Hand-over note after the visit to the paint-line builder

They need a flameproof brushless servo motor with a resolver and a holding brake. It will drive painting robots, and later pumps and valves, where solvent vapour is present. The servo drive stays in a cabinet outside the zone.

**Performance**
- 10.4 N m at stall and 26 N m peak; 2,900 rpm at 400 V, with about 2.3 kW there. The drive gives 5.5 A continuous and 14 A peak.
- No lost motion on reversal: it shows in the paint.
- Holds 10 N m with the power off. The drive has a 24 V, 1 A brake output.
- Shaft load 860 N across at mid-length, or 450 N along it either way, for 10,000 h at full speed.

**Fit**
- Machine side is IEC FF130: 110 j6 centring, 3.5 long; four M8 bolts on a 130 mm circle. Shaft end 24 k6 x 50, keyed, with an M8 end thread.
- At most 360 mm behind the mounting face, inside a 140 mm square. Cable entries may reach 90 mm below the axis.
- At most 15 kg, as it rides on the arm.
- Two cables, 10 and 12.5 mm across, arrive from below and are connected on site.

**Surroundings**
- IEC 60079-1, gas group IIB, T4, up to 40 °C. The enclosure must take 10 bar inside.
- IP65. Whatever keeps paint out at the shaft must be replaceable without opening the enclosure.
- If the motor overheats, it must break the cabinet's 24 V, 0.3 A contactor circuit, even when stalled.

**Business**
- About 600 a year. It is a premium product: certification and reliability come before price.
- We have a normal motor works: presses, winding, machining, grinding, sheet metal, painting and assembly, with outside foundries, moulders, electronics firms and component dealers.

**Design reasoning**

**What the vapour and the arm demand**

Three loads set the structure: 10 bar inside, 860 N across the shaft, and 26 N m of peak torque. Heat sets the rest, because a T4 surface must stay under 135 °C and a sealed motor has no air flow through it.

A smaller motor with a 3:1 gearbox would need only 3.5 N m, but at 8,700 rpm, and its teeth would add lost motion. I drive the shaft directly.

**One line of pieces, with the wiring at the back**

From the mounting face rearward come the seal, front bearing, flame path, stator, brake, rear bearing, resolver and terminals. The cover ends at 325 mm.

A terminal box under the 122 mm barrel would be shorter. But the 90 mm limit leaves 29 mm below the barrel. Terminals (16), board (1.6) and a 6 mm lid leave about 5 mm for bending wires. The wiring therefore goes under a rear cover, with two M20 glands pointing down, 30° either side of vertical.

**Torque from a 100 mm stator**

The stator has twelve teeth with one coil each, and the rotor ten poles. The stack is 90 mm long, with a 67.2 mm bore round a 66 mm rotor, so the air gap is 0.6 mm. Both stacks are stamped from 0.5 mm M400-50A sheet.

Surface magnets can cover at most the pole's own arc, π × 66 / 10 = 20.7 mm. Magnets set like spokes feed each pole from two 12 mm sides, 24 mm in all, and stay plain bought blocks. I use thirty, in three modules.

The voltage follows from the power balance. 10.4 N m × 304 rad/s / (3 × 5.5 A) = 192 V per phase, or 332 V between lines. That and the winding's resistive and inductive drops, added as phasors, must stay within 400 V. Its inductance is still to be worked out; if it is too high, the winding must change. I estimate 11 N m hot at 5.5 A, which would raise the voltage to 351 V, and 26 N m at 14 A, still to be tested.

**Getting the heat out**

Each coil has 43 turns of 0.85 mm wire, 9.5 m long. A phase of four coils is about 1.6 Ω hot, so stall costs 3 × 5.5² × 1.6 = 145 W. The wire carries 9.7 A/mm², too much for a winding in still air. It is potted in epoxy, and the stack is shrunk into an aluminium housing.

Interference is 0.2 mm. At 160 °C the 100 mm bore has grown by about 0.33 mm, so the stack drops in. Cold, the housing wall sees at most 0.0025 × 69,000 = 173 MPa with the largest stack; 6061-T6 yields at about 240 MPa. The nominal fit lets go near 190 °C, the loosest pair near 120 °C.

A stalled servo can put twice the current of the other phases through one phase, and so four times the heat. Each phase gets its own 125 °C switch. A 130 °C fuse sits in the rear shield. All are in series with the contactor's coil.

**An enclosure cut from solid**

Castings would save metal, but 600 a year must pay for patterns and for checking every wall for pores. Flange, rear shield and cover are turned from 6061-T6 bar, and the housing from thick tube. Spigots and bearing seats are cut in one chucking where they must agree.

Pressure alone stresses the housing most at its rear mouth, where a screw hole leaves 5.5 mm of a 9.5 mm wall: 51.5 × 1 / 5.5 = 9.4 MPa at 10 bar. Pressure over the 101 mm bore pushes rearward with 8.0 kN. If the four M4 cover screws took it alone, each would see 2.0 kN, or 228 MPa.

The spigot joints must be 12.5 mm long with at most 0.2 mm of gap. Behind their O-rings the flange and cover joints keep 13.3 mm and the shield's front joint 19.3 mm. The largest gap is about 0.105 mm. Each gland has 9.5 mm of thread, 6.3 turns, where 8 mm and five turns are asked.

**A flame path round a turning shaft**

The shaft runs in a 36 mm bore with a 35.7 mm land, 26 mm long. A separate brass cap carries the bore, since brass strikes no spark if the shaft touches. Its 62 mm spigot sits in the front bearing's own seat, so one cut centres both. With all play taken up I estimate 0.05 to 0.27 mm of radial clearance. The standard allows 0.05 to 0.267 mm, two thirds of a 0.4 mm gap. Neither end has margin, so bore and land are measured on every motor.

**Which bearing holds the shaft**

Locating at the front is usual. But the brake face is about 155 mm behind that bearing. Aluminium outgrows steel by 155 × 11.6e-6 × 80 K = 0.14 mm, more than half of the 0.25 mm brake gap. The rear 6204 therefore locates the shaft, 29 mm from the brake face, and the front 6206 floats against a 120 N wave spring.

With 860 N at mid-shaft, the front bearing carries 860 × 238 / 191 = 1,070 N. At a 19.5 kN rating that is about 34,000 h at 2,900 rpm. Thrust plus spring puts 570 N on the rear bearing, an equivalent load of about 1.6 × 570 = 910 N. At 12.7 kN that gives about 15,000 h.

The C45 shaft is weakest in bending at the relief before its 30 mm seat, 23.4 mm across: 860 × 25 / 1,260 = 17 MPa. Tripled for the notch that is 51 MPa, and peak torque adds 26,000 / 2,520 = 10 MPa of shear. C45 bears about 250 MPa in reversed bending, so its strength is met.

**Brake and resolver**

The bought permanent-magnet brake holds 12 N m and releases at 24 V, 0.75 A. It is 66 mm across and passes through the stator's bore, so its gap is set with one shim on the open rotor. The shaft's nut clamps the hub, spacers, bearing and resolver rotor in one column, without play. Three clamps let the resolver's stator turn to zero.

**Leads that plug in**

Phase, switch and brake leads pass through a window in the shield. Six keyed plugs take the motor's leads to the terminal board, where the installer finds spring terminals. On the board, at least 5.5 mm separates the phases from the low-voltage circuits; on the coils, the switches rely on reinforced insulation. There is one earth screw inside and one outside.

**Building and opening it**

1. Shrink the housing over the wound stator, and pot it.
2. Build the rotor with brake and bearings, then screw it into the flange by its cap.
3. Hold the shaft between centres, because the magnets pull sideways, and run it into the stator.
4. Pass the plugs through the shield, fit it, then fit the resolver, terminals and cover.

Two jacking threads push the cover off its O-ring. The lip seal comes out from the front once the motor is unbolted.

**Check against the brief**

- Torque, speed and 2.3 kW: to be tested, once the inductive drop is known.
- Lost motion: met inside the motor; there is no gear, and the brake hub is clamped.
- Holding: met cold at the set gap, 12 N m against 10 with the power off. Heat weakens the magnet, so the maker must still state the hot torque; under 10 N m, the brake must change. Closing under full thrust is to be tested. Release takes 0.75 A of the drive's 1 A.
- Shaft loads and life: bearing fatigue met by calculation, 15,000 h at the worse bearing against 10,000; the life of the grease in a hot motor is to be tested.
- FF130 face: met. The centring is turned to j6, +0.013 to -0.009; a lower limit of -0.011 would be easier on the lathe, but would miss j6 by 0.002 mm. Its length and the bolt circle are met. The holes are the standard's 10 mm, which gives the M8 bolts 1 mm of play all round; 8.4 mm would leave only 0.2 mm. Shaft end: met, 24.002 to 24.015 mm for k6, 50 mm long, with key and M8 thread.
- Length: met, 325 mm of 360. Width: met, 122.5 mm of 140, over the rating plate. Below the axis: met, 77 mm of 90.
- Mass: met on a budget of 13.5 kg, where 15 is allowed; to be weighed.
- Cables: met, the glands take 9 to 14 mm.
- Group IIB joints: spigots and glands met on dimensions; the shaft joint has no margin at its least or greatest clearance, by estimate, so it is met only motor by motor, as measured. Certification to be tested. 10 bar: to be tested.
- T4 at 40 °C and overheat cut-out: to be tested, stalled.
- IP65: to be tested. Seal change from outside: met.
- Volume of 600: suited to bar work. Price: not costed.

These weak spots remain. Full thrust moves the brake gap by about 0.12 mm either way, by estimate, and shims in 0.1 mm steps can leave it 0.05 mm too wide. At 0.25 + 0.05 + 0.12 = 0.42 mm the magnet may not pull the armature shut, and the arm could drop. Before release the brake must be tested to close at that gap; if it fails, the 6204 must give way to a stiffer double-row bearing, which is wider: 20.6 mm against 14 for a 3204. The spacer behind it would then have to be shorter, and the shield's spigot longer, so that it still enters the housing before the seat meets the bearing. The loosest stator fit lets go before the frame's fuse opens, so it relies on the winding switches. Its grip on the hot stack must be worked out against 26 N m before release, and the stack's ±0.05 mm narrowed if it falls short. The flame bore's clearance sits on both limits; a cap that measures outside them must be replaced. The model still has the 6204.

design.py (build123d, millimetres) builds the pieces and their assembly, and ends with product, the parts list, where each made piece names the folder of its shop programs. Its other words: bodies: what moves as one, the first standing still; joins: how the copies of a body hold; joints: a tree, each at 0 in the pose drawn; flexible: thin and springy; cables: drawn only; order: each copy with the way it comes from, and how far; show: about six seconds of the product at work; stands: false if it is held, hung or bolted down; mounted: what a wall, door or bench holds; in_place: wound, tied or threaded where it sits; yearly: how many are made in a year; spec: the ratings, loads, sizes and flows of such a product; drives: what moves each axis; tools: tool points with their payload; tolerances: datums, sizes and fits that matter, by piece. Part 1 of 2:

FILE: design.py
"""Flameproof brushless servo motor: 120 flange, 10.4 N m, 2,900 rpm at 400 V, with resolver and holding brake."""

import functools
import math

from build123d import *


# A name that ends in _Z is a station on the motor's axis, measured rearward from the mounting face.
# Angles run round that axis from the rating plate's side; 270 is down.
LENGTH = 325

# Fits and threads
SPIGOT_PLAY = 0.07  # H7/f7, off the enclosure's three spigots: a flame joint may have a gap of 0.2
SLIP = 0.05  # off the smaller pilots
FLOAT = 0.01  # over the nominal size, in the seats of both bearings (H6 in front, H7 at the rear), which slide in by hand
TIGHT = 0.08  # interference of the balance rings, which are shrunk on
SHRINK = 0.2
SHIM_T = 0.5  # DIN 988; the brake's is chosen on the open rotor, in steps of 0.1
K5 = 0.01  # over the nominal size, on the shaft's end and bearing seats
# Limits, under and over the size as drawn
SPIGOT_F7, SHAFT_END_K6, STATOR_LIMITS = [0, 0.035], [-0.008, 0.005], [-0.05, 0.05]
PILOT_LIMITS = [-0.009, 0.013]  # j6
EDGE = 0.5  # broken edges
LEAD_IN = 1
RAMP_H, RAMP_L = 1, 2.7  # 20 degrees, at the mouth of a bore that takes an O-ring or the rear bearing
PITCH = {3: 0.5, 4: 0.7, 5: 0.8, 8: 1.25}  # ISO metric coarse
CLEARANCE = {3: 3.4, 4: 4.5, 5: 5.5}
DRILL_POINT, JIG_DRILL_POINT = 140, 118
CORD = 2  # O-rings, outside the counted length of each joint
O_GROOVE_W, O_GROOVE_DEPTH, O_GROOVE_LAND, O_STRETCH = 2.7, 1.55, 3, 1.02

# Front flange: IEC 60072 FF130
FLANGE_SIDE, FLANGE_T, FLANGE_CORNER_D = 120, 11, 154
PILOT_D, PILOT_H, PILOT_INNER_D = 110, 3.5, 94
RECESS_D, RECESS_Z, RECESS_BLEND = 91, 1, 3
MOUNT_CIRCLE, MOUNT_HOLE = 130, 10
FRONT_SCREW_CIRCLE, FRONT_SCREW_ANGLE, FRONT_SCREW_Z, FRONT_SCREW_SINK = 106, 20, 5.5, 9.5
SEAL_D, SEAL_W, SEAL_Z = 44, 7, 2.5  # shaft seal 30 x 44 x 7, changed from outside
SEAL_STOP_D, SPRING_SEAT_Z, SEAT_RELIEF_W, SEAT_RELIEF_DEPTH = 39, 11, 1, 0.3
FRONT_SPIGOT_D, FRONT_SPIGOT_Z = 92, 31
HUB_D, HUB_Z = 88, 46

# Bearings: bore, outside, width. The rear one locates the shaft, next to the brake, so that heat does not change the brake's gap
FRONT_BEARING = (30, 62, 16)  # 6206, floating against a wave spring
REAR_BEARING, REAR_BEARING_Z = (20, 47, 14), 206  # 6204, both rings clamped
WAVE_SPRING_OD, WAVE_SPRING_ID, WAVE_SPRING_T, WAVE_SPRING_H = 61.6, 52.3, 0.7, 2.8  # as fitted
WAVE_SPRING_PRESS = 0.1  # drawn so far into each seat; it is 5.5 high when free
SPRING_SHIM, BRAKE_SHIM = (50, 61.8), (20.1, 28)  # bore, outside
BEARING_CLIP, CLIP_PLAY = (28.6, 1.5, 3.5, 5), 0.1  # DIN 471 30: groove diameter, thickness, width of the ring, height of the lugs
SPACER_BORE, SPACER_D, SPACER_L = 20.1, 28, 18  # one on each side of the rear bearing
WAVE_SPRING_Z = SPRING_SEAT_Z + SHIM_T
FRONT_BEARING_Z = WAVE_SPRING_Z + WAVE_SPRING_H
FRONT_SHOULDER_Z, REAR_SHOULDER_Z = FRONT_BEARING_Z + FRONT_BEARING[2], REAR_BEARING_Z + REAR_BEARING[2]

# Bearing cap, with the shaft's flame path; brass strikes no spark if the shaft touches
CAP_Z, CAP_L, CAP_FLANGE_T, CAP_NOSE_D, CAP_RELIEF_D, CAP_RELIEF = 31, 28, 4, 48, 54, 1
CAP_SPIGOT_D = FRONT_BEARING[1]  # the bearing's own size, so that one seat centres both the shaft and the flame bore
FLAME_BORE, FLAME_GAP, FLAME_POSITION = 36, 0.3, 0.02  # IEC 60079-1, group IIB; 26 long
CAP_SCREW_CIRCLE, CAP_SCREW_ANGLE = 79, 45

# Housing
NECK_D, NECK_Z, CONE_D, CONE_Z, CONE_BLEND = 115, 31, 111, 58, 30
NECK_SCALLOP_D = 18  # behind each mounting hole, for a washer
BARREL_D, BARREL_Z = 122, 220
LIP_Z, WINDING_ROOM_D, REAR_SEAT_D = 55, 97, 101
REAR_SCREW_CIRCLE = 112  # IEC 60079-1: 3 of metal at least round each blind hole
SHIELD_SCREW_ANGLE, SHIELD_SCREW_SINK, SHIELD_SCREW_GRIP, COVER_SCREW_GRIP = 45, 7.5, 3.5, 4
JACK_THREAD, COVER_JACK_ANGLE, SHIELD_JACK_ANGLE = 4, 22.5, 67.5  # two of the cover's screws push the cover, or the shield, off its O-ring
# The dowel clocks shield and cover; it is bottomed in its hole, and stops a wrongly turned cover before the O-ring does
DOWEL_D, DOWEL_L, DOWEL_CHAMFER, DOWEL_ANGLE, DOWEL_SUNK, DOWEL_HOLE, DOWEL_ROOM = 3, 20, 0.3, 112.5, 7, 3.2, 6
TAPPED = {"front": 13, "cap": 10.5, "rear": 11, "brake": 7, "fittings": 9}  # depths of thread

# Rear shield; its spigot enters the housing before its seat meets the bearing
RIM_T, HOUSING_SPIGOT_L, COVER_SPIGOT_L = 8, 26, 20
COVER_Z = BARREL_Z + RIM_T
SHIELD_Z, SHIELD_END_Z = BARREL_Z - HOUSING_SPIGOT_L, COVER_Z + COVER_SPIGOT_L
BRAKE_ROOM_D, BRAKE_FLOOR_Z, REAR_SHOULDER_D = 88, 200, 41
WINDOW_R, WINDOW_W, WINDOW_ANGLE, WINDOW_ARC = 33.5, 12, 90, 42  # the leads of winding and brake pass with their plugs on
FITTING_R, INNER_EARTH_ANGLE = 35, 330
# The thermal fuse feels the frame, which stays cooler than the switches on the winding
FUSE_D, FUSE_L, FUSE_HOLE, FUSE_POCKET, FUSE_ANGLE = 5.3, 16, 5.1, 17, 210

# Cover and glands
COVER_D, COVER_FLANGE_T, COVER_EDGE = 96, 8, 1.5
COVER_BORE, COVER_STEP_Z, COVER_END_T = 86, 286, 6
COVER_PORT_BORE = 72  # leaves 9.5 of thread for each gland; IEC 60079-1 asks for 8 and five full turns
SCALLOP_D, SCALLOP_R = 25, 64  # room for the screw heads
OUTER_EARTH_R, OUTER_EARTH_ANGLE = 54, 157.5
GLAND_Z, GLAND_SPLAY, PORT_FACE_R, PORT_FACE_D = 306, 30, 45.5, 30
GLAND_ANGLES = (270 - GLAND_SPLAY, 270 + GLAND_SPLAY)
GLAND_THREAD, GLAND_PITCH, GLAND_THREAD_L = 20, 1.5, 13  # M20 x 1.5
GLAND_AF, GLAND_BODY_H, GLAND_NUT_AT, GLAND_NUT_H, GLAND_H, GLAND_LIP_D = 24, 17, 25, 5.5, 35, 25
GLAND_MOUTH, GLAND_BORE, GLAND_SEAL_AT, GLAND_SEAL_L, GLAND_WASHER_T = 18, 14, 18, 15, 1

# Stator: 12 slots, 43 turns of 0.85 wire on each tooth, four coils in series to a phase, in star
# The rotor's sheets would come out of the stator's bore in the same die, but the press gives one piece a stroke
SHEET, STACK_Z, STACK_L = 0.5, 70, 90
SHEETS = round(STACK_L / SHEET)
STACK_END_Z = STACK_Z + STACK_L
STATOR_D, STATOR_BORE, TEETH, TOOTH_W = 100, 67.2, 12, 9
SLOT_TOP, SLOT_FLOOR, SLOT_MOUTH, SLOT_CORNER = 35, 45.2, 3, 0.75
INDEX_NOTCH_D = 4  # behind every third tooth, for the fixtures that stack it and clock it to the housing's dowel hole
TOOTH_PITCH = 360 / TEETH
STATOR_ANGLE = 90  # of the first tooth
LINER_T, LINER_PAST, LINER_LIP = 0.25, 1, 2
FORMER_D, FORMER_BORE, FORMER_T, FORMER_DRAFT, FORMER_FILLET = 95, 67.6, 2.5, 1, 0.5
FORMER_WALL, FORMER_WALL_H, FORMER_LIP, FORMER_LIP_H, FORMER_NOTCH_AT = 1.6, 14, 1.2, 9, 7
SADDLE_INNER, SADDLE_CORNER = 35.4, 1.5  # the wire bends over round edges
COIL_INNER, COIL_OUTER, COIL_HEAD, COIL_CORNER, WIRE_D = 35.8, SLOT_FLOOR - LINER_T, 8, 5.5, 0.85
NEEDLE_LANE = 2.4  # between neighbouring coils; the resin fills it and parts the phases
BOARD_T, PIN_PAST = 1.6, 1
# Connection ring; it carries the phases only. Angles are from the first tooth
RING_D, RING_BORE, RING_VENT_D, TAIL_R, TAIL_ANGLE, TAIL_HOLE = 98, 69, 5, 42, 10, 1.2
PHASE_PAD_R, PHASE_PAD_ANGLES, PHASE_HOLE = 37, (-30, -20, -10), 1.9  # U, V, W
RING_Z, POTTING_END_Z = STACK_END_Z + FORMER_WALL_H, 178  # the resin covers the ring, and walls the brake's armature off from the leads
SWITCH_D, SWITCH_H, SWITCH_R, SWITCH_ANGLES = 9, 4.5, 41, (60, 120, 180)  # in their caps, on a coil of U, of V and of W
# Their leads run over the coil heads, out on one radius and back on the other, and turn up through a notch in the ring
SENSOR_LEAD_RADII, SENSOR_LEAD_H, SENSOR_BEND_ANGLE, SENSOR_BEND_R, RING_NOTCH_ANGLE = (38, 35.8), 10.5, 37, 4.5, 30

# Rotor: ten poles, three modules of spoke magnets
ROTOR_D, POLES, MODULES = 66, 10, 3
MAGNET_H, MAGNET_T, MAGNET_R, MAGNET_PLAY = 12, 5, 26, 0.15
MAGNET_L = STACK_L / MODULES
BARRIER_FOOT, BARRIER_TOP, BARRIER_WEB, PUNCH_CORNER = 17.5, 20.5, 1.6, 0.3  # flux barriers
CORE_SEAT_D, CORE_PLAY, TAB_W, TAB_DEPTH, TAB_TIP = 30, 0.1, 6, 2, 13.2
BALANCE_D, BALANCE_T = 64, 5

# Shaft: IEC 60072 end 24 x 50, DIN 332 centre hole M8
SHAFT_END_D, SHAFT_END_L = 24, 50
END_THREAD, END_THREAD_L, END_CONE_D = 8, 19, 12
OUTPUT_KEY, BRAKE_KEY = (8, 7, 40, 4), (6, 6, 16, 3.5)  # DIN 6885: width, height, length, depth of the keyway
KEY_ANGLE = 145
COLLAR_D, COLLAR_Z, COLLAR_END_Z = 42, 61, STACK_Z - BALANCE_T
RELIEF_W, RELIEF_DEPTH = 2, 0.3  # where the grinding wheel runs out
TAIL_THREAD, TAIL_PITCH, TAIL_END_Z, TAIL_CENTRE_D = 12, 1, 271, 4
NUT_AF, NUT_H = 18, 10.8  # ISO 4032 M12 x 1; it clamps resolver, spacers, rear bearing, shim and brake hub against the shaft's shoulder
OVERHANG = 0.5  # of each clamped part past the end of its seat

# Brake: 12 N m, held by a permanent magnet, released by 24 V; it passes through the stator's bore with the rotor
BRAKE_SEAT_D, BRAKE_HUB_D, BRAKE_HUB_L = 22, 38, 22
BRAKE_D, BRAKE_BORE, BRAKE_Z, BRAKE_GAP, ARMATURE_T = 66, 42, 177, 0.25, 7
BRAKE_SCREW_CIRCLE, BRAKE_SCREW_ANGLE, BRAKE_SCREW_SINK, BRAKE_SCREW_Z = 60, 12, 6, 224
BRAKE_OUTLET_R, BRAKE_OUTLET = 30.5, (7, 4, 3)  # length, width, height; it stands in the shield's window
BRAKE_BACK_Z = BRAKE_FLOOR_Z - 0.2  # clear of the shield, so that the magnet's pilot clamps the bearing
BRAKE_SHIM_Z = REAR_BEARING_Z - SHIM_T
BRAKE_HUB_END_Z = BRAKE_SHIM_Z - SPACER_L
BRAKE_HUB_Z = BRAKE_HUB_END_Z - BRAKE_HUB_L

# Resolver, size 21
RESOLVER_D, RESOLVER_Z, RESOLVER_L, RESOLVER_BORE = 50.8, REAR_SHOULDER_Z + SPACER_L, 20, 30.8
RESOLVER_RIM_D, RESOLVER_RIM_T, RESOLVER_ROTOR_D, RESOLVER_HUB_D, RESOLVER_SEAT_D = 55, 2, 30, 25, 14
RESOLVER_LEAD_Z = 254
CLAMP_CIRCLE, CLAMP_ANGLE, CLAMP_D, CLAMP_FOOT_D, CLAMP_T = 62, 48, 11, 6.5, 2

# Terminal board; 5.5 at least lies between the phases and the 24 V and resolver circuits
STANDOFF_CIRCLE, STANDOFF_ANGLE, STANDOFF_L, STANDOFF_STUD, STANDOFF_AF = 67, 30, 30, 6, 5.5
STANDOFF_M, STANDOFF_PITCH, STANDOFF_DEPTH = 3, PITCH[3], 6
BOARD_D, BOARD_EAR_D, BOARD_HOLE, BOARD_FILLET = 67, 10, 3.2, 1.5
BOARD_NOTCH = 5  # lets a key through to each resolver clamp
BOARD_Z = SHIELD_END_Z + STANDOFF_L
# Terminal blocks: poles, pitch, x and y of the middle
POWER_TERMINALS = (4, 7.62, 14, -5.5)  # PE, U, V, W from the edge inward
AUXILIARY_TERMINALS = (4, 3.81, -13.7, 11)  # brake and thermal loop
FEEDBACK_TERMINALS = (6, 3.81, -13.5, -17)  # excitation, sine, cosine
# Sockets, one for each part that has leads: poles, pitch, x and y of the middle, place of the key
POWER_SOCKET, EARTH_SOCKET = (3, 7.62, 10.2, 8, 0), (1, 7.62, 26.5, 8, 0)
BRAKE_SOCKET, FEEDBACK_SOCKET = (2, 3.81, -18.2, 20, -1.9), (6, 3.81, -16.5, -8, 0)
SWITCH_SOCKET, FUSE_SOCKET = [(2, 3.81, -9.2, y, 0) for y in (20, 2)]  # alike, and in series
# By pitch: pin, hole, width and height of the socket, height of the plug, width and height of the terminal block
CONNECTOR = {7.62: (1.2, 1.6, 9, 12, 22, 12, 16), 3.81: (0.8, 1.2, 7, 9, 18, 8, 12)}
SOCKET_WALL, SOCKET_FLOOR = 0.8, 3
LUG_T, LUG_REACH, LUG_H = 0.8, 7, 11
WASHER, SPRING_WASHER = (4.3, 9, 0.8), (4.1, 7.6, 0.9)  # ISO 7089 and DIN 127 B, M4: bore, outside, thickness

# Leads: they pass the board's edge on one radius, and lean in to the other under the cover's thick wall
PHASE_LEAD_D, SIGNAL_LEAD_D, RESOLVER_LEAD_D, LEAD_PLAY = 2.2, 1.4, 3, 0.1
LEAD_R, LOOP_R = 36, 33
PHASE_LEAD_ANGLES, SIGNAL_LEAD_ANGLE, BRAKE_LEAD_ANGLE, RESOLVER_LEAD_ANGLE = (66, 73, 80), 108, 120, 190

# Plate and labels: front station, width along the motor, length round it
PLATE, PLATE_T, PLATE_CORNER = (63, 65, 72), 0.5, 2
PIN_D, PIN_L, PIN_INSET, PIN_HOLE = 2, 5, 5, 2.2
LABEL_T, LABEL_CORNER = 0.2, 1
WARNING_STRIP, HAZARD_LABEL, CAUTION_LABEL = (143, 11, 82), (157, 55, 62), (203, 15, 51)
COVER_STRIP, COVER_LABEL = (254, 11, 78), (267, 15, 112)
STICKER_Z, STICKER_D = 163, 27

FLIP = Rot(180, 0, 0)


def polar(r, angle):
    return r * math.cos(math.radians(angle)), r * math.sin(math.radians(angle))


def spaced(circle, count, first=0):
    """Points evenly spaced on a pitch circle."""
    return [polar(circle / 2, first + 360 * k / count) for k in range(count)]


def contour(corners, side, origin=0):
    """A turned line of (radius, z) from front to rear, out of (diameter, station, chamfer); side is 1 outside and -1 in a bore."""
    points = [Vector(d / 2, z - origin) for d, z, *_ in corners]
    faced = [points[0] - Vector(side, 0), *points, points[-1] - Vector(side, 0)]
    line = []
    for before, point, after, (_, _, *broken) in zip(faced, points, faced[2:], corners):
        ends = [point + (other - point).normalized() * broken[0] for other in (before, after)] if broken else [point]
        line += [(round(end.X, 4), round(end.Y, 4)) for end in ends]
    return line


def half_section(outside, bore, grooves=(), blends=()):
    """What is revolved: the area between two turned lines, with blends (radius, z, fillet), less grooves (radius from, radius to, z, width)."""
    with BuildSketch(Plane.XZ) as section:
        with BuildLine():
            Polyline(*outside, *reversed(bore), close=True)
        make_face()
        for r, z, radius in blends:
            fillet(section.vertices().sort_by_distance((r, z))[0], radius)
        for r0, r1, z, width in grooves:
            with Locations(((r0 + r1) / 2, z + width / 2)):
                Rectangle(abs(r1 - r0), width, mode=Mode.SUBTRACT)
    return section.sketch


def ring_section(bore, d, length, edge=0):
    broken = (edge,) if edge else ()
    return half_section(contour([(d, 0, *broken), (d, length, *broken)], 1), contour([(bore, 0, *broken), (bore, length, *broken)], -1))


def o_ring_groove(spigot_d, z):
    return spigot_d / 2, spigot_d / 2 - O_GROOVE_DEPTH, z, O_GROOVE_W


def ramp(bore, z):
    """The two corners of a bore's mouth that looks forward."""
    return (bore + 2 * RAMP_H, z), (bore, z + RAMP_L)


def point_of(d, angle=DRILL_POINT):
    """The height of a drill's point."""
    return d / 2 / math.tan(math.radians(angle / 2))


def drilled_depth(size, depth):
    return depth + 3 * PITCH[size]


def blind_hole(d, depth, point=DRILL_POINT):
    """A drilled hole that runs down from z = 0."""
    with BuildPart() as hole:
        revolve(half_section([(d / 2, 0), (d / 2, -depth)], [(0, 0), (0, -depth - point_of(d, point))]), Axis.Z)
    return hole.part


def tapped_hole(size, depth):
    """A blind tapped hole that runs down from z = 0."""
    with BuildPart() as hole:
        add(blind_hole(round(size - PITCH[size], 1), drilled_depth(size, depth)))
        Cylinder(size / 2, depth, align=(Align.CENTER, Align.CENTER, Align.MAX))
    return hole.part


def on_face(points, z, flipped=False):
    """Places at these points of a face."""
    return [Pos(x, y, z) * (FLIP if flipped else Rot()) for x, y in points]


def radial(r, angle, z):
    """A place on a cylinder, with its own z pointing outward."""
    return Plane((*polar(r, angle), z), x_dir=(0, 0, 1), z_dir=(*polar(1, angle), 0)).location


MOUNT_HOLES = spaced(MOUNT_CIRCLE, 4, 45)
FRONT_SCREWS = spaced(FRONT_SCREW_CIRCLE, 4, FRONT_SCREW_ANGLE)
CAP_SCREWS = spaced(CAP_SCREW_CIRCLE, 4, CAP_SCREW_ANGLE)
SHIELD_SCREWS, COVER_SCREWS = spaced(REAR_SCREW_CIRCLE, 4, SHIELD_SCREW_ANGLE), spaced(REAR_SCREW_CIRCLE, 4)
SHIELD_JACKS, COVER_JACKS = spaced(REAR_SCREW_CIRCLE, 2, SHIELD_JACK_ANGLE), spaced(REAR_SCREW_CIRCLE, 2, COVER_JACK_ANGLE)
BRAKE_SCREWS = spaced(BRAKE_SCREW_CIRCLE, 3, BRAKE_SCREW_ANGLE)
STANDOFFS = spaced(STANDOFF_CIRCLE, 3, STANDOFF_ANGLE)
CLAMPS = spaced(CLAMP_CIRCLE, 3, CLAMP_ANGLE)
FUSE = polar(FITTING_R, FUSE_ANGLE)
DOWEL = polar(REAR_SCREW_CIRCLE / 2, DOWEL_ANGLE)
INNER_EARTH, OUTER_EARTH = polar(FITTING_R, INNER_EARTH_ANGLE), polar(OUTER_EARTH_R, OUTER_EARTH_ANGLE)
PIN_ANGLE = math.degrees((PLATE[2] / 2 - PIN_INSET) / (BARREL_D / 2))
PLATE_PINS = [(side * PIN_ANGLE, z) for z in (PLATE[0] + PIN_INSET, PLATE[0] + PLATE[1] - PIN_INSET) for side in (-1, 1)]


# ---------------------------------------------------------------- enclosure

FRONT_SEAT_D, REAR_BEARING_SEAT_D = FRONT_BEARING[1] + FLOAT, REAR_BEARING[1] + FLOAT
FLANGE_OUTSIDE = contour([
    (PILOT_D, -PILOT_H, EDGE), (PILOT_D, 0), (FLANGE_CORNER_D, 0, EDGE), (FLANGE_CORNER_D, FLANGE_T, EDGE),
    (FRONT_SPIGOT_D - SPIGOT_PLAY, FLANGE_T), (FRONT_SPIGOT_D - SPIGOT_PLAY, FRONT_SPIGOT_Z, LEAD_IN), (HUB_D, FRONT_SPIGOT_Z), (HUB_D, HUB_Z, EDGE)], 1)
FLANGE_BORE = contour([
    (PILOT_INNER_D, -PILOT_H), (RECESS_D, RECESS_Z), (SEAL_D, RECESS_Z, EDGE), (SEAL_D, SEAL_Z + SEAL_W), (SEAL_STOP_D, SEAL_Z + SEAL_W),
    (SEAL_STOP_D, SPRING_SEAT_Z), (FRONT_SEAT_D, SPRING_SEAT_Z), (FRONT_SEAT_D, HUB_Z, LEAD_IN)], -1)
FLANGE_GROOVE = o_ring_groove(FRONT_SPIGOT_D - SPIGOT_PLAY, FLANGE_T + O_GROOVE_LAND)
FLANGE_RELIEF = (FRONT_SEAT_D / 2, FRONT_SEAT_D / 2 + SEAT_RELIEF_DEPTH, SPRING_SEAT_Z, SEAT_RELIEF_W)
FLANGE_BLEND = (RECESS_D / 2, RECESS_Z, RECESS_BLEND)


def make_front_flange():
    with BuildPart() as square:
        Box(FLANGE_SIDE, FLANGE_SIDE, FLANGE_T, align=(Align.CENTER, Align.CENTER, Align.MIN))
        chamfer(square.edges().filter_by(Plane.XY), EDGE)
        Cylinder(PILOT_D / 2 + 1, 2 * HUB_Z)
    with BuildPart() as flange:
        revolve(half_section(FLANGE_OUTSIDE, FLANGE_BORE, [FLANGE_GROOVE, FLANGE_RELIEF], [FLANGE_BLEND]), Axis.Z)
        add(square.part, mode=Mode.INTERSECT)
        with Locations(*MOUNT_HOLES):
            Hole(MOUNT_HOLE / 2)
        with Locations(*on_face(FRONT_SCREWS, -PILOT_H, flipped=True)):
            CounterBoreHole(CLEARANCE[5] / 2, FRONT_SCREW_SINK / 2, PILOT_H + FRONT_SCREW_Z)
        with Locations(*on_face(CAP_SCREWS, HUB_Z)):
            add(tapped_hole(4, TAPPED["cap"]), mode=Mode.SUBTRACT)
    return flange.part


CAP_OUTSIDE = contour([
    (CAP_SPIGOT_D, CAP_Z, EDGE), (CAP_SPIGOT_D, HUB_Z), (HUB_D, HUB_Z, EDGE), (HUB_D, HUB_Z + CAP_FLANGE_T, EDGE),
    (CAP_NOSE_D, HUB_Z + CAP_FLANGE_T), (CAP_NOSE_D, CAP_Z + CAP_L, LEAD_IN)], 1, CAP_Z)
CAP_BORE = contour([
    (CAP_RELIEF_D, CAP_Z), (CAP_RELIEF_D, CAP_Z + CAP_RELIEF), (FLAME_BORE, CAP_Z + CAP_RELIEF, EDGE), (FLAME_BORE, CAP_Z + CAP_L, EDGE)], -1, CAP_Z)


def make_bearing_cap():
    with BuildPart() as cap:
        revolve(half_section(CAP_OUTSIDE, CAP_BORE), Axis.Z)
        with Locations(*CAP_SCREWS):
            Hole(CLEARANCE[4] / 2)
    return cap.part


HOUSING_L, CONE_FOOT_Z = BARREL_Z - FLANGE_T, NECK_Z + (NECK_D - CONE_D) / 2
HOUSING_OUTSIDE = contour([
    (NECK_D, FLANGE_T, EDGE), (NECK_D, NECK_Z), (CONE_D, CONE_FOOT_Z), (BARREL_D, CONE_Z), (BARREL_D, BARREL_Z, EDGE)], 1, FLANGE_T)
HOUSING_BORE = contour([
    *ramp(FRONT_SPIGOT_D, FLANGE_T), (FRONT_SPIGOT_D, LIP_Z, EDGE), (WINDING_ROOM_D, LIP_Z),
    (WINDING_ROOM_D, STACK_Z), (STATOR_D, STACK_Z), (STATOR_D, STACK_END_Z), (REAR_SEAT_D, STACK_END_Z + 1.5),
    (REAR_SEAT_D, BARREL_Z - RAMP_L), (REAR_SEAT_D + 2 * RAMP_H, BARREL_Z)], -1, FLANGE_T)
HOUSING_BLEND = (BARREL_D / 2, CONE_Z - FLANGE_T, CONE_BLEND)
DOWEL_DEPTH, PIN_DEPTH = DOWEL_SUNK + DOWEL_CHAMFER, PIN_L


def make_housing():
    with BuildPart() as housing:
        revolve(half_section(HOUSING_OUTSIDE, HOUSING_BORE, blends=[HOUSING_BLEND]), Axis.Z)
        with BuildSketch():
            with Locations(*MOUNT_HOLES):
                Circle(NECK_SCALLOP_D / 2)
        extrude(amount=CONE_FOOT_Z - FLANGE_T, mode=Mode.SUBTRACT)
        with Locations(*on_face(FRONT_SCREWS, 0, flipped=True)):
            add(tapped_hole(5, TAPPED["front"]), mode=Mode.SUBTRACT)
        with Locations(*on_face(SHIELD_SCREWS + COVER_SCREWS, HOUSING_L)):
            add(tapped_hole(4, TAPPED["rear"]), mode=Mode.SUBTRACT)
        with Locations((*DOWEL, HOUSING_L)):
            add(blind_hole(DOWEL_D, DOWEL_DEPTH), mode=Mode.SUBTRACT)
        with Locations(*[radial(BARREL_D / 2, angle, z - FLANGE_T) for angle, z in PLATE_PINS]):
            add(blind_hole(PIN_D, PIN_DEPTH, JIG_DRILL_POINT), mode=Mode.SUBTRACT)
    return housing.part


SHIELD_L = SHIELD_END_Z - SHIELD_Z
SHIELD_OUTSIDE = contour([
    (REAR_SEAT_D - SPIGOT_PLAY, SHIELD_Z, LEAD_IN), (REAR_SEAT_D - SPIGOT_PLAY, BARREL_Z), (BARREL_D, BARREL_Z, EDGE), (BARREL_D, COVER_Z, EDGE),
    (COVER_BORE - SPIGOT_PLAY, COVER_Z), (COVER_BORE - SPIGOT_PLAY, SHIELD_END_Z, LEAD_IN)], 1, SHIELD_Z)
SHIELD_BORE = contour([
    (BRAKE_ROOM_D, SHIELD_Z, EDGE), (BRAKE_ROOM_D, BRAKE_FLOOR_Z), *ramp(REAR_BEARING_SEAT_D, BRAKE_FLOOR_Z), (REAR_BEARING_SEAT_D, REAR_SHOULDER_Z),
    (REAR_SHOULDER_D, REAR_SHOULDER_Z), (REAR_SHOULDER_D, RESOLVER_Z, EDGE), (RESOLVER_D, RESOLVER_Z), (RESOLVER_D, SHIELD_END_Z, EDGE)], -1, SHIELD_Z)
SHIELD_FRONT_GROOVE = o_ring_groove(REAR_SEAT_D - SPIGOT_PLAY, BARREL_Z - O_GROOVE_LAND - O_GROOVE_W - SHIELD_Z)
SHIELD_REAR_GROOVE = o_ring_groove(COVER_BORE - SPIGOT_PLAY, COVER_Z + O_GROOVE_LAND - SHIELD_Z)


def make_rear_shield():
    with BuildPart() as shield:
        revolve(half_section(SHIELD_OUTSIDE, SHIELD_BORE, [SHIELD_FRONT_GROOVE, SHIELD_REAR_GROOVE]), Axis.Z)
        with BuildSketch():
            with BuildLine(mode=Mode.PRIVATE) as middle:
                CenterArc((0, 0), WINDOW_R, WINDOW_ANGLE - WINDOW_ARC / 2, WINDOW_ARC)
            SlotArc(middle.edge(), WINDOW_W)
        extrude(amount=SHIELD_L, mode=Mode.SUBTRACT)
        with Locations(*on_face(SHIELD_SCREWS, COVER_Z - SHIELD_Z)):
            CounterBoreHole(CLEARANCE[4] / 2, SHIELD_SCREW_SINK / 2, RIM_T - SHIELD_SCREW_GRIP)
        with Locations(*on_face(BRAKE_SCREWS, SHIELD_L)):
            CounterBoreHole(CLEARANCE[3] / 2, BRAKE_SCREW_SINK / 2, SHIELD_END_Z - BRAKE_SCREW_Z)
        for points, d in ((COVER_SCREWS, CLEARANCE[4]), (SHIELD_JACKS, JACK_THREAD), ([DOWEL], DOWEL_HOLE)):
            with Locations(*points):
                Hole(d / 2)
        for points, size in ((STANDOFFS + CLAMPS, 3), ([INNER_EARTH], 4)):
            with Locations(*on_face(points, SHIELD_L)):
                add(tapped_hole(size, TAPPED["fittings"]), mode=Mode.SUBTRACT)
        with Locations((*FUSE, SHIELD_L)):
            add(blind_hole(FUSE_HOLE, FUSE_POCKET), mode=Mode.SUBTRACT)
    return shield.part


def make_thermal_fuse():
    """In a silicone jacket that grips its pocket; both leads leave at z = 0."""
    with BuildPart() as fuse:
        Cylinder(FUSE_D / 2, FUSE_L, align=(Align.CENTER, Align.CENTER, Align.MAX))
        fillet(fuse.edges().sort_by(Axis.Z)[0], FUSE_D / 3)
    return fuse.part


COVER_L = LENGTH - COVER_Z
COVER_OUTSIDE = contour([
    (BARREL_D, COVER_Z, EDGE), (BARREL_D, COVER_Z + COVER_FLANGE_T, COVER_EDGE), (COVER_D, COVER_Z + COVER_FLANGE_T), (COVER_D, LENGTH, COVER_EDGE)], 1, COVER_Z)
COVER_INSIDE = contour([
    *ramp(COVER_BORE, COVER_Z), (COVER_BORE, COVER_STEP_Z), (COVER_PORT_BORE, COVER_STEP_Z + (COVER_BORE - COVER_PORT_BORE) / 2),
    (COVER_PORT_BORE, LENGTH - COVER_END_T), (0, LENGTH - COVER_END_T)], -1, COVER_Z)


def make_cover():
    with BuildPart() as cover:
        revolve(half_section(COVER_OUTSIDE, [*COVER_INSIDE, (0, COVER_L)]), Axis.Z)
        with Locations(*COVER_SCREWS):
            Hole(CLEARANCE[4] / 2)
        with BuildSketch(Plane.XY.offset(COVER_SCREW_GRIP)):
            with PolarLocations(SCALLOP_R, len(COVER_SCREWS)):
                Circle(SCALLOP_D / 2)
        extrude(amount=COVER_FLANGE_T, mode=Mode.SUBTRACT)
        with Locations(Pos(*DOWEL) * FLIP):
            add(blind_hole(DOWEL_HOLE, DOWEL_ROOM), mode=Mode.SUBTRACT)
        with Locations(OUTER_EARTH):
            Hole(4 / 2)
        with Locations(*COVER_JACKS):
            Hole(JACK_THREAD / 2)
        with Locations(*[radial(COVER_D / 2, angle, GLAND_Z - COVER_Z) for angle in GLAND_ANGLES]):
            CounterBoreHole(GLAND_THREAD / 2, PORT_FACE_D / 2, COVER_D / 2 - PORT_FACE_R, depth=COVER_D / 4)
    return cover.part


# ---------------------------------------------------------------- stator

def slot_half_width(x):
    """Between parallel-sided teeth, at x along the slot's middle."""
    half = math.radians(TOOTH_PITCH / 2)
    return x * math.tan(half) - TOOTH_W / 2 / math.cos(half)


SLOT = [(SLOT_TOP, -slot_half_width(SLOT_TOP)), (SLOT_FLOOR, -slot_half_width(SLOT_FLOOR)),
        (SLOT_FLOOR, slot_half_width(SLOT_FLOOR)), (SLOT_TOP, slot_half_width(SLOT_TOP))]


def slot_shape():
    with BuildSketch() as slot:
        Polygon(*SLOT, align=None)
        fillet(slot.vertices(), SLOT_CORNER)
    return slot.sketch


def make_stator_lamination():
    """The first tooth lies on x."""
    with BuildPart() as lamination:
        with BuildSketch():
            Circle((STATOR_D + SHRINK) / 2)
            Circle(STATOR_BORE / 2, mode=Mode.SUBTRACT)
            with PolarLocations(0, TEETH, TOOTH_PITCH / 2):
                add(slot_shape(), mode=Mode.SUBTRACT)
            with PolarLocations(SLOT_TOP, TEETH, TOOTH_PITCH / 2):
                Rectangle(2 * SLOT_MOUTH, SLOT_MOUTH, mode=Mode.SUBTRACT)
            with PolarLocations(STATOR_D / 2, TEETH // 3):
                Circle(INDEX_NOTCH_D / 2, mode=Mode.SUBTRACT)
        extrude(amount=SHEET)
    return lamination.part


LINER_L = STACK_L + 2 * LINER_PAST
LINER_MOUTH = 2 * (slot_half_width(SLOT_TOP) - SLOT_CORNER * math.tan(math.radians(45 - TOOTH_PITCH / 4)) - LINER_LIP)


def make_slot_liner():
    with BuildPart() as liner:
        with BuildSketch():
            add(slot_shape())
            offset(amount=-LINER_T, mode=Mode.SUBTRACT)
            with Locations((SLOT_TOP, 0)):
                Rectangle(SLOT_MOUTH, LINER_MOUTH, mode=Mode.SUBTRACT)
        extrude(amount=LINER_L)
    return liner.part


def drafted_wall(inner_r, thick, height):
    """Up its inner side and down its outer side."""
    lean = (height - FORMER_T) * math.tan(math.radians(FORMER_DRAFT))
    return [(inner_r, FORMER_T), (inner_r + lean, height), (inner_r + thick - lean, height), (inner_r + thick, FORMER_T)]


def coil_window():
    """What the wire is wound round, seen along the tooth, about the stack's middle."""
    with BuildSketch() as window:
        RectangleRounded(TOOTH_W + 2 * LINER_T, STACK_L + 2 * FORMER_T, SADDLE_CORNER)
    return window.sketch


@functools.cache
def make_coil_former():
    """Covers one end of the stack: a saddle on each tooth, a lip inside and a wall outside."""
    lip, wall = drafted_wall(FORMER_BORE / 2, FORMER_LIP, FORMER_LIP_H), drafted_wall(FORMER_D / 2 - FORMER_WALL, FORMER_WALL, FORMER_WALL_H)
    with BuildPart() as saddle_edges:
        with BuildSketch(Plane.YZ.offset(SADDLE_INNER)):
            Rectangle(TOOTH_W + 2 * LINER_T, FORMER_T, align=(Align.CENTER, Align.MIN))
            with Locations((0, -STACK_L / 2)):
                add(coil_window(), mode=Mode.SUBTRACT)
        extrude(amount=COIL_OUTER - SADDLE_INNER)
    with BuildPart() as former:
        with BuildSketch(Plane.XZ) as section:
            Polygon((FORMER_BORE / 2, 0), (FORMER_D / 2, 0), *reversed(lip + wall), align=None)
            fillet([v for v in section.vertices() if min(math.dist((v.X, v.Y), root) for root in (lip[-1], wall[0])) < 0.01], FORMER_FILLET)
        revolve(axis=Axis.Z)
        with BuildSketch():
            with PolarLocations(0, TEETH, TOOTH_PITCH / 2):
                add(slot_shape())
        extrude(amount=FORMER_WALL_H, mode=Mode.SUBTRACT)
        with PolarLocations(0, TEETH):
            add(saddle_edges.part, mode=Mode.SUBTRACT)
        # gaps for the winding needle, and notches that let the resin through to the housing
        for r, z in ((SLOT_TOP, 0), (FORMER_D / 2, FORMER_NOTCH_AT)):
            with BuildSketch(Plane.XY.offset(z)):
                with PolarLocations(r, TEETH, TOOTH_PITCH / 2):
                    Rectangle(2 * SLOT_MOUTH, SLOT_MOUTH)
            extrude(amount=FORMER_WALL_H, taper=-FORMER_DRAFT, mode=Mode.SUBTRACT)
    return former.part


TAILS = [polar(TAIL_R, side * TAIL_ANGLE) for side in (-1, 1)]
PHASE_PADS = [polar(PHASE_PAD_R, angle) for angle in PHASE_PAD_ANGLES]


@functools.cache
def make_coil():
    """On the tooth at x, about the stack's middle; its two ends rise to the connection ring."""
    half = math.radians(TOOTH_PITCH / 2)
    with BuildPart() as coil:
        for x in (STATOR_BORE / 2, SLOT_FLOOR):
            with BuildSketch(Plane.YZ.offset(x)):
                RectangleRounded(2 * x * math.tan(half) - NEEDLE_LANE / math.cos(half), STACK_L + 2 * COIL_HEAD, COIL_CORNER)
        loft(ruled=True)
        with BuildSketch():
            Circle(COIL_OUTER)
            Circle(COIL_INNER, mode=Mode.SUBTRACT)
        extrude(amount=STACK_L, both=True, mode=Mode.INTERSECT)
        with BuildSketch(Plane.YZ):
            add(coil_window())
        extrude(amount=STATOR_D / 2, mode=Mode.SUBTRACT)
        with BuildSketch(Plane.XY.offset(STACK_L / 2 + FORMER_WALL_H + BOARD_T + PIN_PAST)):
            with Locations(*TAILS):
                Circle(WIRE_D / 2)
        extrude(amount=-FORMER_WALL_H)
    return coil.part


def make_thermal_switch():
    """In its insulating cap, on a coil's head; z = 0 is the end of the stack."""
    with BuildPart() as switch:
        with BuildSketch(Plane.XY.offset(COIL_HEAD)):
            with Locations((SWITCH_R, 0)):
                Circle(SWITCH_D / 2)
        extrude(amount=SWITCH_H)
        fillet(switch.edges().sort_by(Axis.Z)[-1], EDGE)
    return switch.part


def ring_plan():
    """The resin runs down, and the air comes up, through a hole over each coil."""
    with BuildSketch() as plan:
        Circle(RING_D / 2)
        Circle(RING_BORE / 2, mode=Mode.SUBTRACT)
        with PolarLocations(TAIL_R, TEETH):
            Circle(RING_VENT_D / 2, mode=Mode.SUBTRACT)
        with PolarLocations(TAIL_R, 1, RING_NOTCH_ANGLE):
            Rectangle(TAIL_R, RING_VENT_D, align=(Align.MAX, Align.CENTER), mode=Mode.SUBTRACT)
    return plan.sketch


def make_connection_ring():
    with BuildPart() as board:
        with BuildSketch():
            add(ring_plan())
            with PolarLocations(0, TEETH), Locations(*TAILS):
                Circle(TAIL_HOLE / 2, mode=Mode.SUBTRACT)
            with Locations(*PHASE_PADS):
                Circle(PHASE_HOLE / 2, mode=Mode.SUBTRACT)
        extrude(amount=BOARD_T)
    return board.part


# The winding is potted in one pour from the rear, round a mandrel of the stator's bore.
# The mandrel's foot plugs the housing's lip, and it is drawn out to the front.

def make_front_potting():
    """Round the front coil heads and along the slots; z = 0 is the front of the stack, and z points forward."""
    with BuildPart() as resin:
        with BuildSketch(Plane.XY.offset(FORMER_T)):
            Circle(WINDING_ROOM_D / 2)
        extrude(amount=STACK_Z - LIP_Z - FORMER_T)
        with BuildSketch(Plane.XY.offset(FORMER_T)):
            with PolarLocations(0, TEETH, TOOTH_PITCH / 2):
                Rectangle(COIL_OUTER - LINER_T, SLOT_MOUTH, align=(Align.MIN, Align.CENTER))
        extrude(amount=-STACK_L - 2 * FORMER_T)
        Hole(STATOR_BORE / 2)
        add(make_coil_former(), mode=Mode.SUBTRACT)
        with PolarLocations(0, TEETH):
            add(Pos(0, 0, -STACK_L / 2) * FLIP * make_coil(), mode=Mode.SUBTRACT)
    return resin.part


def sensor_leads():
    """The room of the switches' two leads, which turn up at x; z = 0 is the end of the stack."""
    with BuildSketch(Plane.XZ) as pair:
        with Locations((sum(SENSOR_LEAD_RADII) / 2, SENSOR_LEAD_H)):
            SlotCenterToCenter(SENSOR_LEAD_RADII[0] - SENSOR_LEAD_RADII[1], SIGNAL_LEAD_D + LEAD_PLAY)
    with BuildPart() as room:
        revolve(pair.sketch, Axis.Z, SWITCH_ANGLES[-1] - SENSOR_BEND_ANGLE)
        revolve(pair.sketch, Axis((0, 0, SENSOR_LEAD_H + SENSOR_BEND_R), (-1, 0, 0)), 90)
        extrude(room.faces().sort_by(Axis.Z)[-1], amount=FORMER_WALL_H)
    return room.part


def make_rear_potting():
    """Round the rear coil heads, the switches and the connection ring; z = 0 is the end of the stack."""
    with BuildPart() as resin:
        with BuildSketch(Plane.XY.offset(FORMER_T)):
            Circle(REAR_SEAT_D / 2)
        extrude(amount=POTTING_END_Z - STACK_END_Z - FORMER_T)
        Hole(STATOR_BORE / 2)
        add(make_coil_former(), mode=Mode.SUBTRACT)
        with PolarLocations(0, TEETH):
            add(Pos(0, 0, -STACK_L / 2) * make_coil(), mode=Mode.SUBTRACT)
        with Locations(*[Rot(0, 0, angle) for angle in SWITCH_ANGLES]):
            add(make_thermal_switch(), mode=Mode.SUBTRACT)
        extrude(Pos(0, 0, FORMER_WALL_H) * ring_plan(), amount=BOARD_T, mode=Mode.SUBTRACT)
        with Locations(Rot(0, 0, SENSOR_BEND_ANGLE)):
            add(sensor_leads(), mode=Mode.SUBTRACT)
        with Locations(*on_face(PHASE_PADS, POTTING_END_Z - STACK_END_Z)):
            Hole((PHASE_LEAD_D + LEAD_PLAY) / 2, POTTING_END_Z - RING_Z - BOARD_T)
    return resin.part


# ---------------------------------------------------------------- rotor

TAIL_Z = RESOLVER_Z + RESOLVER_L - RELIEF_W
# Ground seats: diameter, from, to
SHAFT_SEATS = [
    (SHAFT_END_D + K5, -SHAFT_END_L, 0), (FRONT_BEARING[0] + K5, 0, FRONT_SHOULDER_Z), (FLAME_BORE - FLAME_GAP, FRONT_SHOULDER_Z, COLLAR_Z),
    (CORE_SEAT_D, COLLAR_END_Z, BRAKE_HUB_Z), (BRAKE_SEAT_D - SLIP / 2, BRAKE_HUB_Z, BRAKE_HUB_END_Z - OVERHANG),
    (REAR_BEARING[0] + K5, BRAKE_HUB_END_Z - OVERHANG, RESOLVER_Z - OVERHANG), (RESOLVER_SEAT_D - SLIP / 2, RESOLVER_Z - OVERHANG, TAIL_Z)]
BEARING_RUN = (REAR_BEARING[0] - SLIP, REAR_SHOULDER_Z, RESOLVER_Z - OVERHANG)  # ground under size, so that the rear bearing slides up to its seat
# Each seat ends in a relief at its shoulder; then the circlip's groove and the thread's run-out
SHAFT_GROOVES = [(d / 2, d / 2 - RELIEF_DEPTH, z1 - RELIEF_W if z1 <= COLLAR_Z else z0, RELIEF_W) for d, z0, z1 in SHAFT_SEATS] + [
    (SHAFT_SEATS[1][0] / 2, BEARING_CLIP[0] / 2, FRONT_BEARING_Z - BEARING_CLIP[1] - CLIP_PLAY, BEARING_CLIP[1] + CLIP_PLAY),
    (TAIL_THREAD / 2, TAIL_THREAD / 2 - 0.8 * TAIL_PITCH, TAIL_Z, RELIEF_W)]
# Keyways: seat's diameter, middle, length, width, depth
OUTPUT_KEYWAY = (SHAFT_END_D, -SHAFT_END_L / 2, OUTPUT_KEY[2], OUTPUT_KEY[0], OUTPUT_KEY[3])
BRAKE_KEYWAY = (BRAKE_SEAT_D, BRAKE_HUB_Z + BRAKE_HUB_L / 2, BRAKE_KEY[2], BRAKE_KEY[0], BRAKE_KEY[3])
CORE_KEYWAY = (CORE_SEAT_D, (STACK_Z + BRAKE_HUB_Z) / 2, BRAKE_HUB_Z - STACK_Z + TAB_W, TAB_W, TAB_DEPTH)


def shaft_outside(stock=0):
    """The shaft's steps, with so much left on the radius of each ground seat."""
    front = [corner for d, z0, z1 in SHAFT_SEATS[:3] for corner in ((d + 2 * stock, z0, LEAD_IN + stock), (d + 2 * stock, z1))]
    rear = [corner for d, z0, z1 in SHAFT_SEATS[3:] for corner in ((d + 2 * stock, z0), (d + 2 * stock, z1, EDGE + stock))]
    collar = [(COLLAR_D, COLLAR_Z, EDGE), (COLLAR_D, COLLAR_END_Z, EDGE)]
    return contour([*front, *collar, *rear, (TAIL_THREAD, TAIL_Z), (TAIL_THREAD, TAIL_END_Z, LEAD_IN)], 1)


def centre_depth(d):
    """Of a 60 degree centre."""
    return d / 2 / math.tan(math.radians(30))


def make_shaft():
    axis = [(0, -SHAFT_END_L + centre_depth(END_CONE_D)), (0, TAIL_END_Z - centre_depth(TAIL_CENTRE_D))]
    centres = [(END_CONE_D / 2, -SHAFT_END_L), *axis, (TAIL_CENTRE_D / 2, TAIL_END_Z)]
    run_d, run_from, run_to = BEARING_RUN
    with BuildPart() as shaft:
        revolve(half_section(shaft_outside(), centres, [*SHAFT_GROOVES, (COLLAR_D / 2, run_d / 2, run_from, run_to - run_from)]), Axis.Z)
        with Locations(Pos(0, 0, -SHAFT_END_L) * FLIP):
            add(tapped_hole(END_THREAD, END_THREAD_L), mode=Mode.SUBTRACT)
        for d, z, length, width, depth in (OUTPUT_KEYWAY, BRAKE_KEYWAY, CORE_KEYWAY):
            with BuildSketch(Plane(radial(d / 2 - depth, 0, z))):
                SlotOverall(length, width)
            extrude(amount=2 * depth, mode=Mode.SUBTRACT)
    return shaft.part


def barrier_half_width(x):
    """Between the webs that carry the poles."""
    half = math.pi / POLES
    return x * math.tan(half) - BARRIER_WEB / 2 / math.cos(half)


# A magnet's pocket on x, with the flux barrier under it
POCKET_SIDE = [(BARRIER_FOOT, barrier_half_width(BARRIER_FOOT)), (BARRIER_TOP, barrier_half_width(BARRIER_TOP)),
               (BARRIER_TOP, (MAGNET_T + MAGNET_PLAY) / 2), (MAGNET_R + (MAGNET_H + MAGNET_PLAY) / 2, (MAGNET_T + MAGNET_PLAY) / 2)]
POCKET = [(x, -y) for x, y in POCKET_SIDE] + POCKET_SIDE[::-1]


def make_rotor_lamination():
    with BuildSketch() as pocket:
        Polygon(*POCKET, align=None)
        fillet(pocket.vertices(), PUNCH_CORNER)
    with BuildPart() as lamination:
        with BuildSketch():
            Circle(ROTOR_D / 2)
            Circle((CORE_SEAT_D + CORE_PLAY) / 2, mode=Mode.SUBTRACT)
            with Locations((TAB_TIP, 0)):
                RectangleRounded(2 * TAB_DEPTH, TAB_W - CORE_PLAY, PUNCH_CORNER, align=(Align.MIN, Align.CENTER))  # lies in the shaft's keyway
            with PolarLocations(0, POLES):
                add(pocket.sketch, mode=Mode.SUBTRACT)
        extrude(amount=SHEET)
    return lamination.part


def make_magnet():
    with BuildPart() as magnet:
        with BuildSketch():
            RectangleRounded(MAGNET_H, MAGNET_T, 0.4)
        extrude(amount=MAGNET_L)
    return magnet.part


def make_balance_ring():
    with BuildPart() as ring:
        revolve(ring_section(CORE_SEAT_D - TIGHT, BALANCE_D, BALANCE_T, EDGE), Axis.Z)
    return ring.part


def make_spacer():
    with BuildPart() as spacer:
        revolve(ring_section(SPACER_BORE, SPACER_D, SPACER_L, EDGE), Axis.Z)
    return spacer.part


def make_key(size):
    width, height, length, _ = size
    with BuildPart() as key:
        with BuildSketch():
            SlotOverall(length, width)
        extrude(amount=height)
        chamfer(key.edges().group_by(Axis.Z)[-1], 0.3)
    return key.part


# ---------------------------------------------------------------- bearings and seals

def race_d(size):
    """Where a bearing's inner ring ends."""
    return size[0] + 0.32 * (size[1] - size[0])


def make_inner_ring(size):
    with BuildPart() as ring:
        revolve(ring_section(size[0], race_d(size), size[2], EDGE), Axis.Z)
    return ring.part


def make_outer_ring(size):
    """With the balls and both shields, which lie a little below the faces."""
    inner, lip = race_d(size) / 2 + 0.05, size[1] / 2 - 0.14 * (size[1] - size[0])
    outside = contour([(size[1], 0, EDGE), (size[1], size[2], EDGE)], 1)
    with BuildPart() as ring:
        revolve(half_section(outside, [(lip, 0), (lip, EDGE), (inner, EDGE), (inner, size[2] - EDGE), (lip, size[2] - EDGE), (lip, size[2])]), Axis.Z)
    return ring.part


def make_shaft_circlip(groove, thick, width, lug):
    gap, lug_w, eye = 4.2, 4, 2
    across = (gap + lug_w) / 2
    with BuildPart() as clip:
        with BuildSketch():
            with Locations((0, 0.2 * width)):
                Circle(groove / 2 + 0.8 * width)
            with Locations((-across, -0.3 * groove), (across, -0.3 * groove)):
                Rectangle(lug_w, groove, align=(Align.CENTER, Align.MAX))
            Circle(groove / 2 + lug, mode=Mode.INTERSECT)
            Circle(groove / 2, mode=Mode.SUBTRACT)
            Rectangle(gap, groove, align=(Align.CENTER, Align.MAX), mode=Mode.SUBTRACT)
            with Locations(*[(side * across, -math.sqrt((groove / 2 + lug - eye) ** 2 - across**2)) for side in (-1, 1)]):
                Circle(eye / 2, mode=Mode.SUBTRACT)
        extrude(amount=thick)
    return clip.part


def make_wave_spring():
    rise = (WAVE_SPRING_H - WAVE_SPRING_T) / 2 + WAVE_SPRING_PRESS
    rims = [Edge.make_spline([(*polar(d / 2, a), rise + rise * math.cos(math.radians(3 * a))) for a in range(0, 360, 10)], periodic=True)
            for d in (WAVE_SPRING_ID, WAVE_SPRING_OD)]
    with BuildPart() as spring:
        extrude(Face.make_surface_from_curves(*rims), amount=WAVE_SPRING_T, dir=(0, 0, 1))
    return spring.part


def make_washer(bore, d, thick):
    with BuildPart() as washer:
        revolve(ring_section(bore, d, thick), Axis.Z)
    return washer.part


def make_spring_washer():
    """As pressed flat."""
    bore, d, thick = SPRING_WASHER
    with BuildPart() as washer:
        revolve(ring_section(bore, d, thick), Axis.Z)
        with Locations(Pos(d / 2, 0, thick / 2) * Rot(30, 0, 0)):
            Box(d / 2, 0.3, 4 * thick, mode=Mode.SUBTRACT)
    return washer.part

def make_lip_seal():
    """The air side lies on z = 0."""
    r, room = FRONT_BEARING[0] / 2, (SEAL_D - FRONT_BEARING[0]) / 2
    case = [(0.93, 0), (1, 0.1), (1, 0.9), (0.93, 1), (0.76, 1), (0.72, 0.95), (0.72, 0.28)]
    lip = [(0.22, 0), (0.2, 0.28), (0, 0.72), (0.23, 0.95), (0.36, 0.88), (0.36, 0.56), (0.25, 0.42), (0.3, 0.28)]
    with BuildPart() as seal:
        revolve(half_section([(r + a * room, b * SEAL_W) for a, b in case], [(r + a * SEAL_W, b * SEAL_W) for a, b in lip]), Axis.Z)
    return seal.part


def o_ring_bore(groove):
    return round(2 * groove[1] / O_STRETCH)


def make_o_ring(groove):
    """As stretched onto its groove's floor."""
    with BuildPart() as ring:
        Torus(groove[1] + CORD / 2, CORD / 2)
    return ring.part


# ---------------------------------------------------------------- brake and resolver

def make_brake_armature():
    face = BRAKE_Z - BRAKE_GAP
    key_w, key_h, _, key_sunk = BRAKE_KEY
    outside = contour([
        (BRAKE_HUB_D, BRAKE_HUB_Z, EDGE), (BRAKE_HUB_D, face - ARMATURE_T), (BRAKE_D, face - ARMATURE_T, EDGE), (BRAKE_D, face),
        (BRAKE_HUB_D, face), (BRAKE_HUB_D, BRAKE_HUB_END_Z, EDGE)], 1, BRAKE_HUB_Z)
    with BuildPart() as armature:
        revolve(half_section(outside, contour([(BRAKE_SEAT_D, 0, EDGE), (BRAKE_SEAT_D, BRAKE_HUB_L, EDGE)], -1)), Axis.Z)
        with BuildSketch():
            Rectangle(BRAKE_SEAT_D / 2 + key_h - key_sunk + 0.3, key_w, align=(Align.MIN, Align.CENTER))
        extrude(amount=BRAKE_HUB_L, mode=Mode.SUBTRACT)
    return armature.part


BRAKE_L = BRAKE_BACK_Z - BRAKE_Z


def make_brake_magnet():
    """Its pilot bears on the rear bearing's outer ring."""
    pilot_d, pilot_end = REAR_BEARING[1] - SLIP, REAR_BEARING_Z - BRAKE_Z
    outside = contour([(BRAKE_D, 0, EDGE), (BRAKE_D, BRAKE_L, EDGE), (pilot_d, BRAKE_L), (pilot_d, pilot_end, EDGE)], 1)
    between_poles = (BRAKE_BORE / 2 + 3.5, BRAKE_D / 2 - 3.5, 0, 1)
    with BuildPart() as magnet:
        revolve(half_section(outside, contour([(BRAKE_BORE, 0), (BRAKE_BORE, pilot_end)], -1), [between_poles]), Axis.Z)
        with Locations(*on_face(BRAKE_SCREWS, BRAKE_L)):
            Hole(3 / 2, TAPPED["brake"])
        with BuildSketch(Plane.XY.offset(BRAKE_L)):
            with PolarLocations(BRAKE_OUTLET_R, 1, SIGNAL_LEAD_ANGLE):
                SlotOverall(*BRAKE_OUTLET[:2], rotation=90)
        extrude(amount=BRAKE_OUTLET[2])
    return magnet.part


def make_resolver_stator():
    rim = SHIELD_END_Z - RESOLVER_Z
    outside = contour([
        (RESOLVER_D - SLIP, EDGE, EDGE), (RESOLVER_D - SLIP, rim), (RESOLVER_RIM_D, rim), (RESOLVER_RIM_D, rim + RESOLVER_RIM_T),
        (RESOLVER_D - SLIP, rim + RESOLVER_RIM_T), (RESOLVER_D - SLIP, RESOLVER_L, EDGE)], 1)
    bore = contour([(RESOLVER_D - 4, EDGE), (RESOLVER_D - 4, 2), (RESOLVER_BORE, 2), (RESOLVER_BORE, RESOLVER_L - 2),
                    (RESOLVER_D - 4, RESOLVER_L - 2), (RESOLVER_D - 4, RESOLVER_L)], -1)
    with BuildPart() as stator:
        revolve(half_section(outside, bore), Axis.Z)
    return stator.part


def make_resolver_rotor():
    hub = RESOLVER_HUB_D
    outside = contour([(hub, 0), (hub, 2), (RESOLVER_ROTOR_D, 2, EDGE), (RESOLVER_ROTOR_D, RESOLVER_L - 2, EDGE), (hub, RESOLVER_L - 2), (hub, RESOLVER_L)], 1)
    with BuildPart() as rotor:
        revolve(half_section(outside, contour([(RESOLVER_SEAT_D, 0, EDGE), (RESOLVER_SEAT_D, RESOLVER_L)], -1)), Axis.Z)
    return rotor.part


# The foot is a little shorter than the resolver's rim, so that the head grips
CLAMP_FOOT_L = RESOLVER_RIM_T - 0.2
CLAMP_OUTSIDE = contour([(CLAMP_FOOT_D, -CLAMP_FOOT_L, 0.3), (CLAMP_FOOT_D, 0), (CLAMP_D, 0), (CLAMP_D, CLAMP_T)], 1)


def make_resolver_clamp():
    with BuildPart() as clamp:
        revolve(half_section(CLAMP_OUTSIDE, [(CLEARANCE[3] / 2, -CLAMP_FOOT_L), (CLEARANCE[3] / 2, CLAMP_T)]), Axis.Z)
    return clamp.part


# ---------------------------------------------------------------- terminals and glands

SOCKETS = (POWER_SOCKET, EARTH_SOCKET, BRAKE_SOCKET, SWITCH_SOCKET, FUSE_SOCKET, FEEDBACK_SOCKET)
TERMINALS = (POWER_TERMINALS, AUXILIARY_TERMINALS, FEEDBACK_TERMINALS)


def pins_of(way, middle=None):
    """The poles of a socket or terminal block, on the board or about another middle."""
    poles, pitch = way[:2]
    x, y = middle or way[2:4]
    return [(x + (k - (poles - 1) / 2) * pitch, y) for k in range(poles)]


def make_terminal_board():
    with BuildPart() as board:
        with BuildSketch() as plan:
            Circle(BOARD_D / 2)
            with Locations(*STANDOFFS):
                Circle(BOARD_EAR_D / 2)
            fillet([v for v in plan.vertices() if min(math.dist((v.X, v.Y), s) for s in STANDOFFS) < BOARD_EAR_D
                    and abs(math.hypot(v.X, v.Y) - BOARD_D / 2) < 0.01], BOARD_FILLET)
            with Locations(*STANDOFFS):
                Circle(BOARD_HOLE / 2, mode=Mode.SUBTRACT)
            with PolarLocations(CLAMP_CIRCLE / 2 + BOARD_NOTCH / 2, len(CLAMPS), CLAMP_ANGLE):
                SlotCenterToCenter(BOARD_NOTCH, BOARD_NOTCH, mode=Mode.SUBTRACT)
            for way in SOCKETS + TERMINALS:
                with Locations(*pins_of(way)):
                    Circle(CONNECTOR[way[1]][1] / 2, mode=Mode.SUBTRACT)
        extrude(amount=BOARD_T)
    return board.part


def solder_pins(way):
    with BuildPart() as pins:
        with BuildSketch():
            with Locations(*pins_of(way, (0, 0))):
                Circle(CONNECTOR[way[1]][0] / 2)
        extrude(amount=-BOARD_T - PIN_PAST)
    return pins.part


def plug_outline(way):
    """The plug's nose, with a keyway on one side."""
    poles, pitch = way[:2]
    width = CONNECTOR[pitch][2] - 2 * SOCKET_WALL
    with BuildSketch() as nose:
        Rectangle(poles * pitch - SOCKET_WALL, width)
        with Locations((way[4], width / 2)):
            Rectangle(pitch / 2, 2, mode=Mode.SUBTRACT)
    return nose.sketch
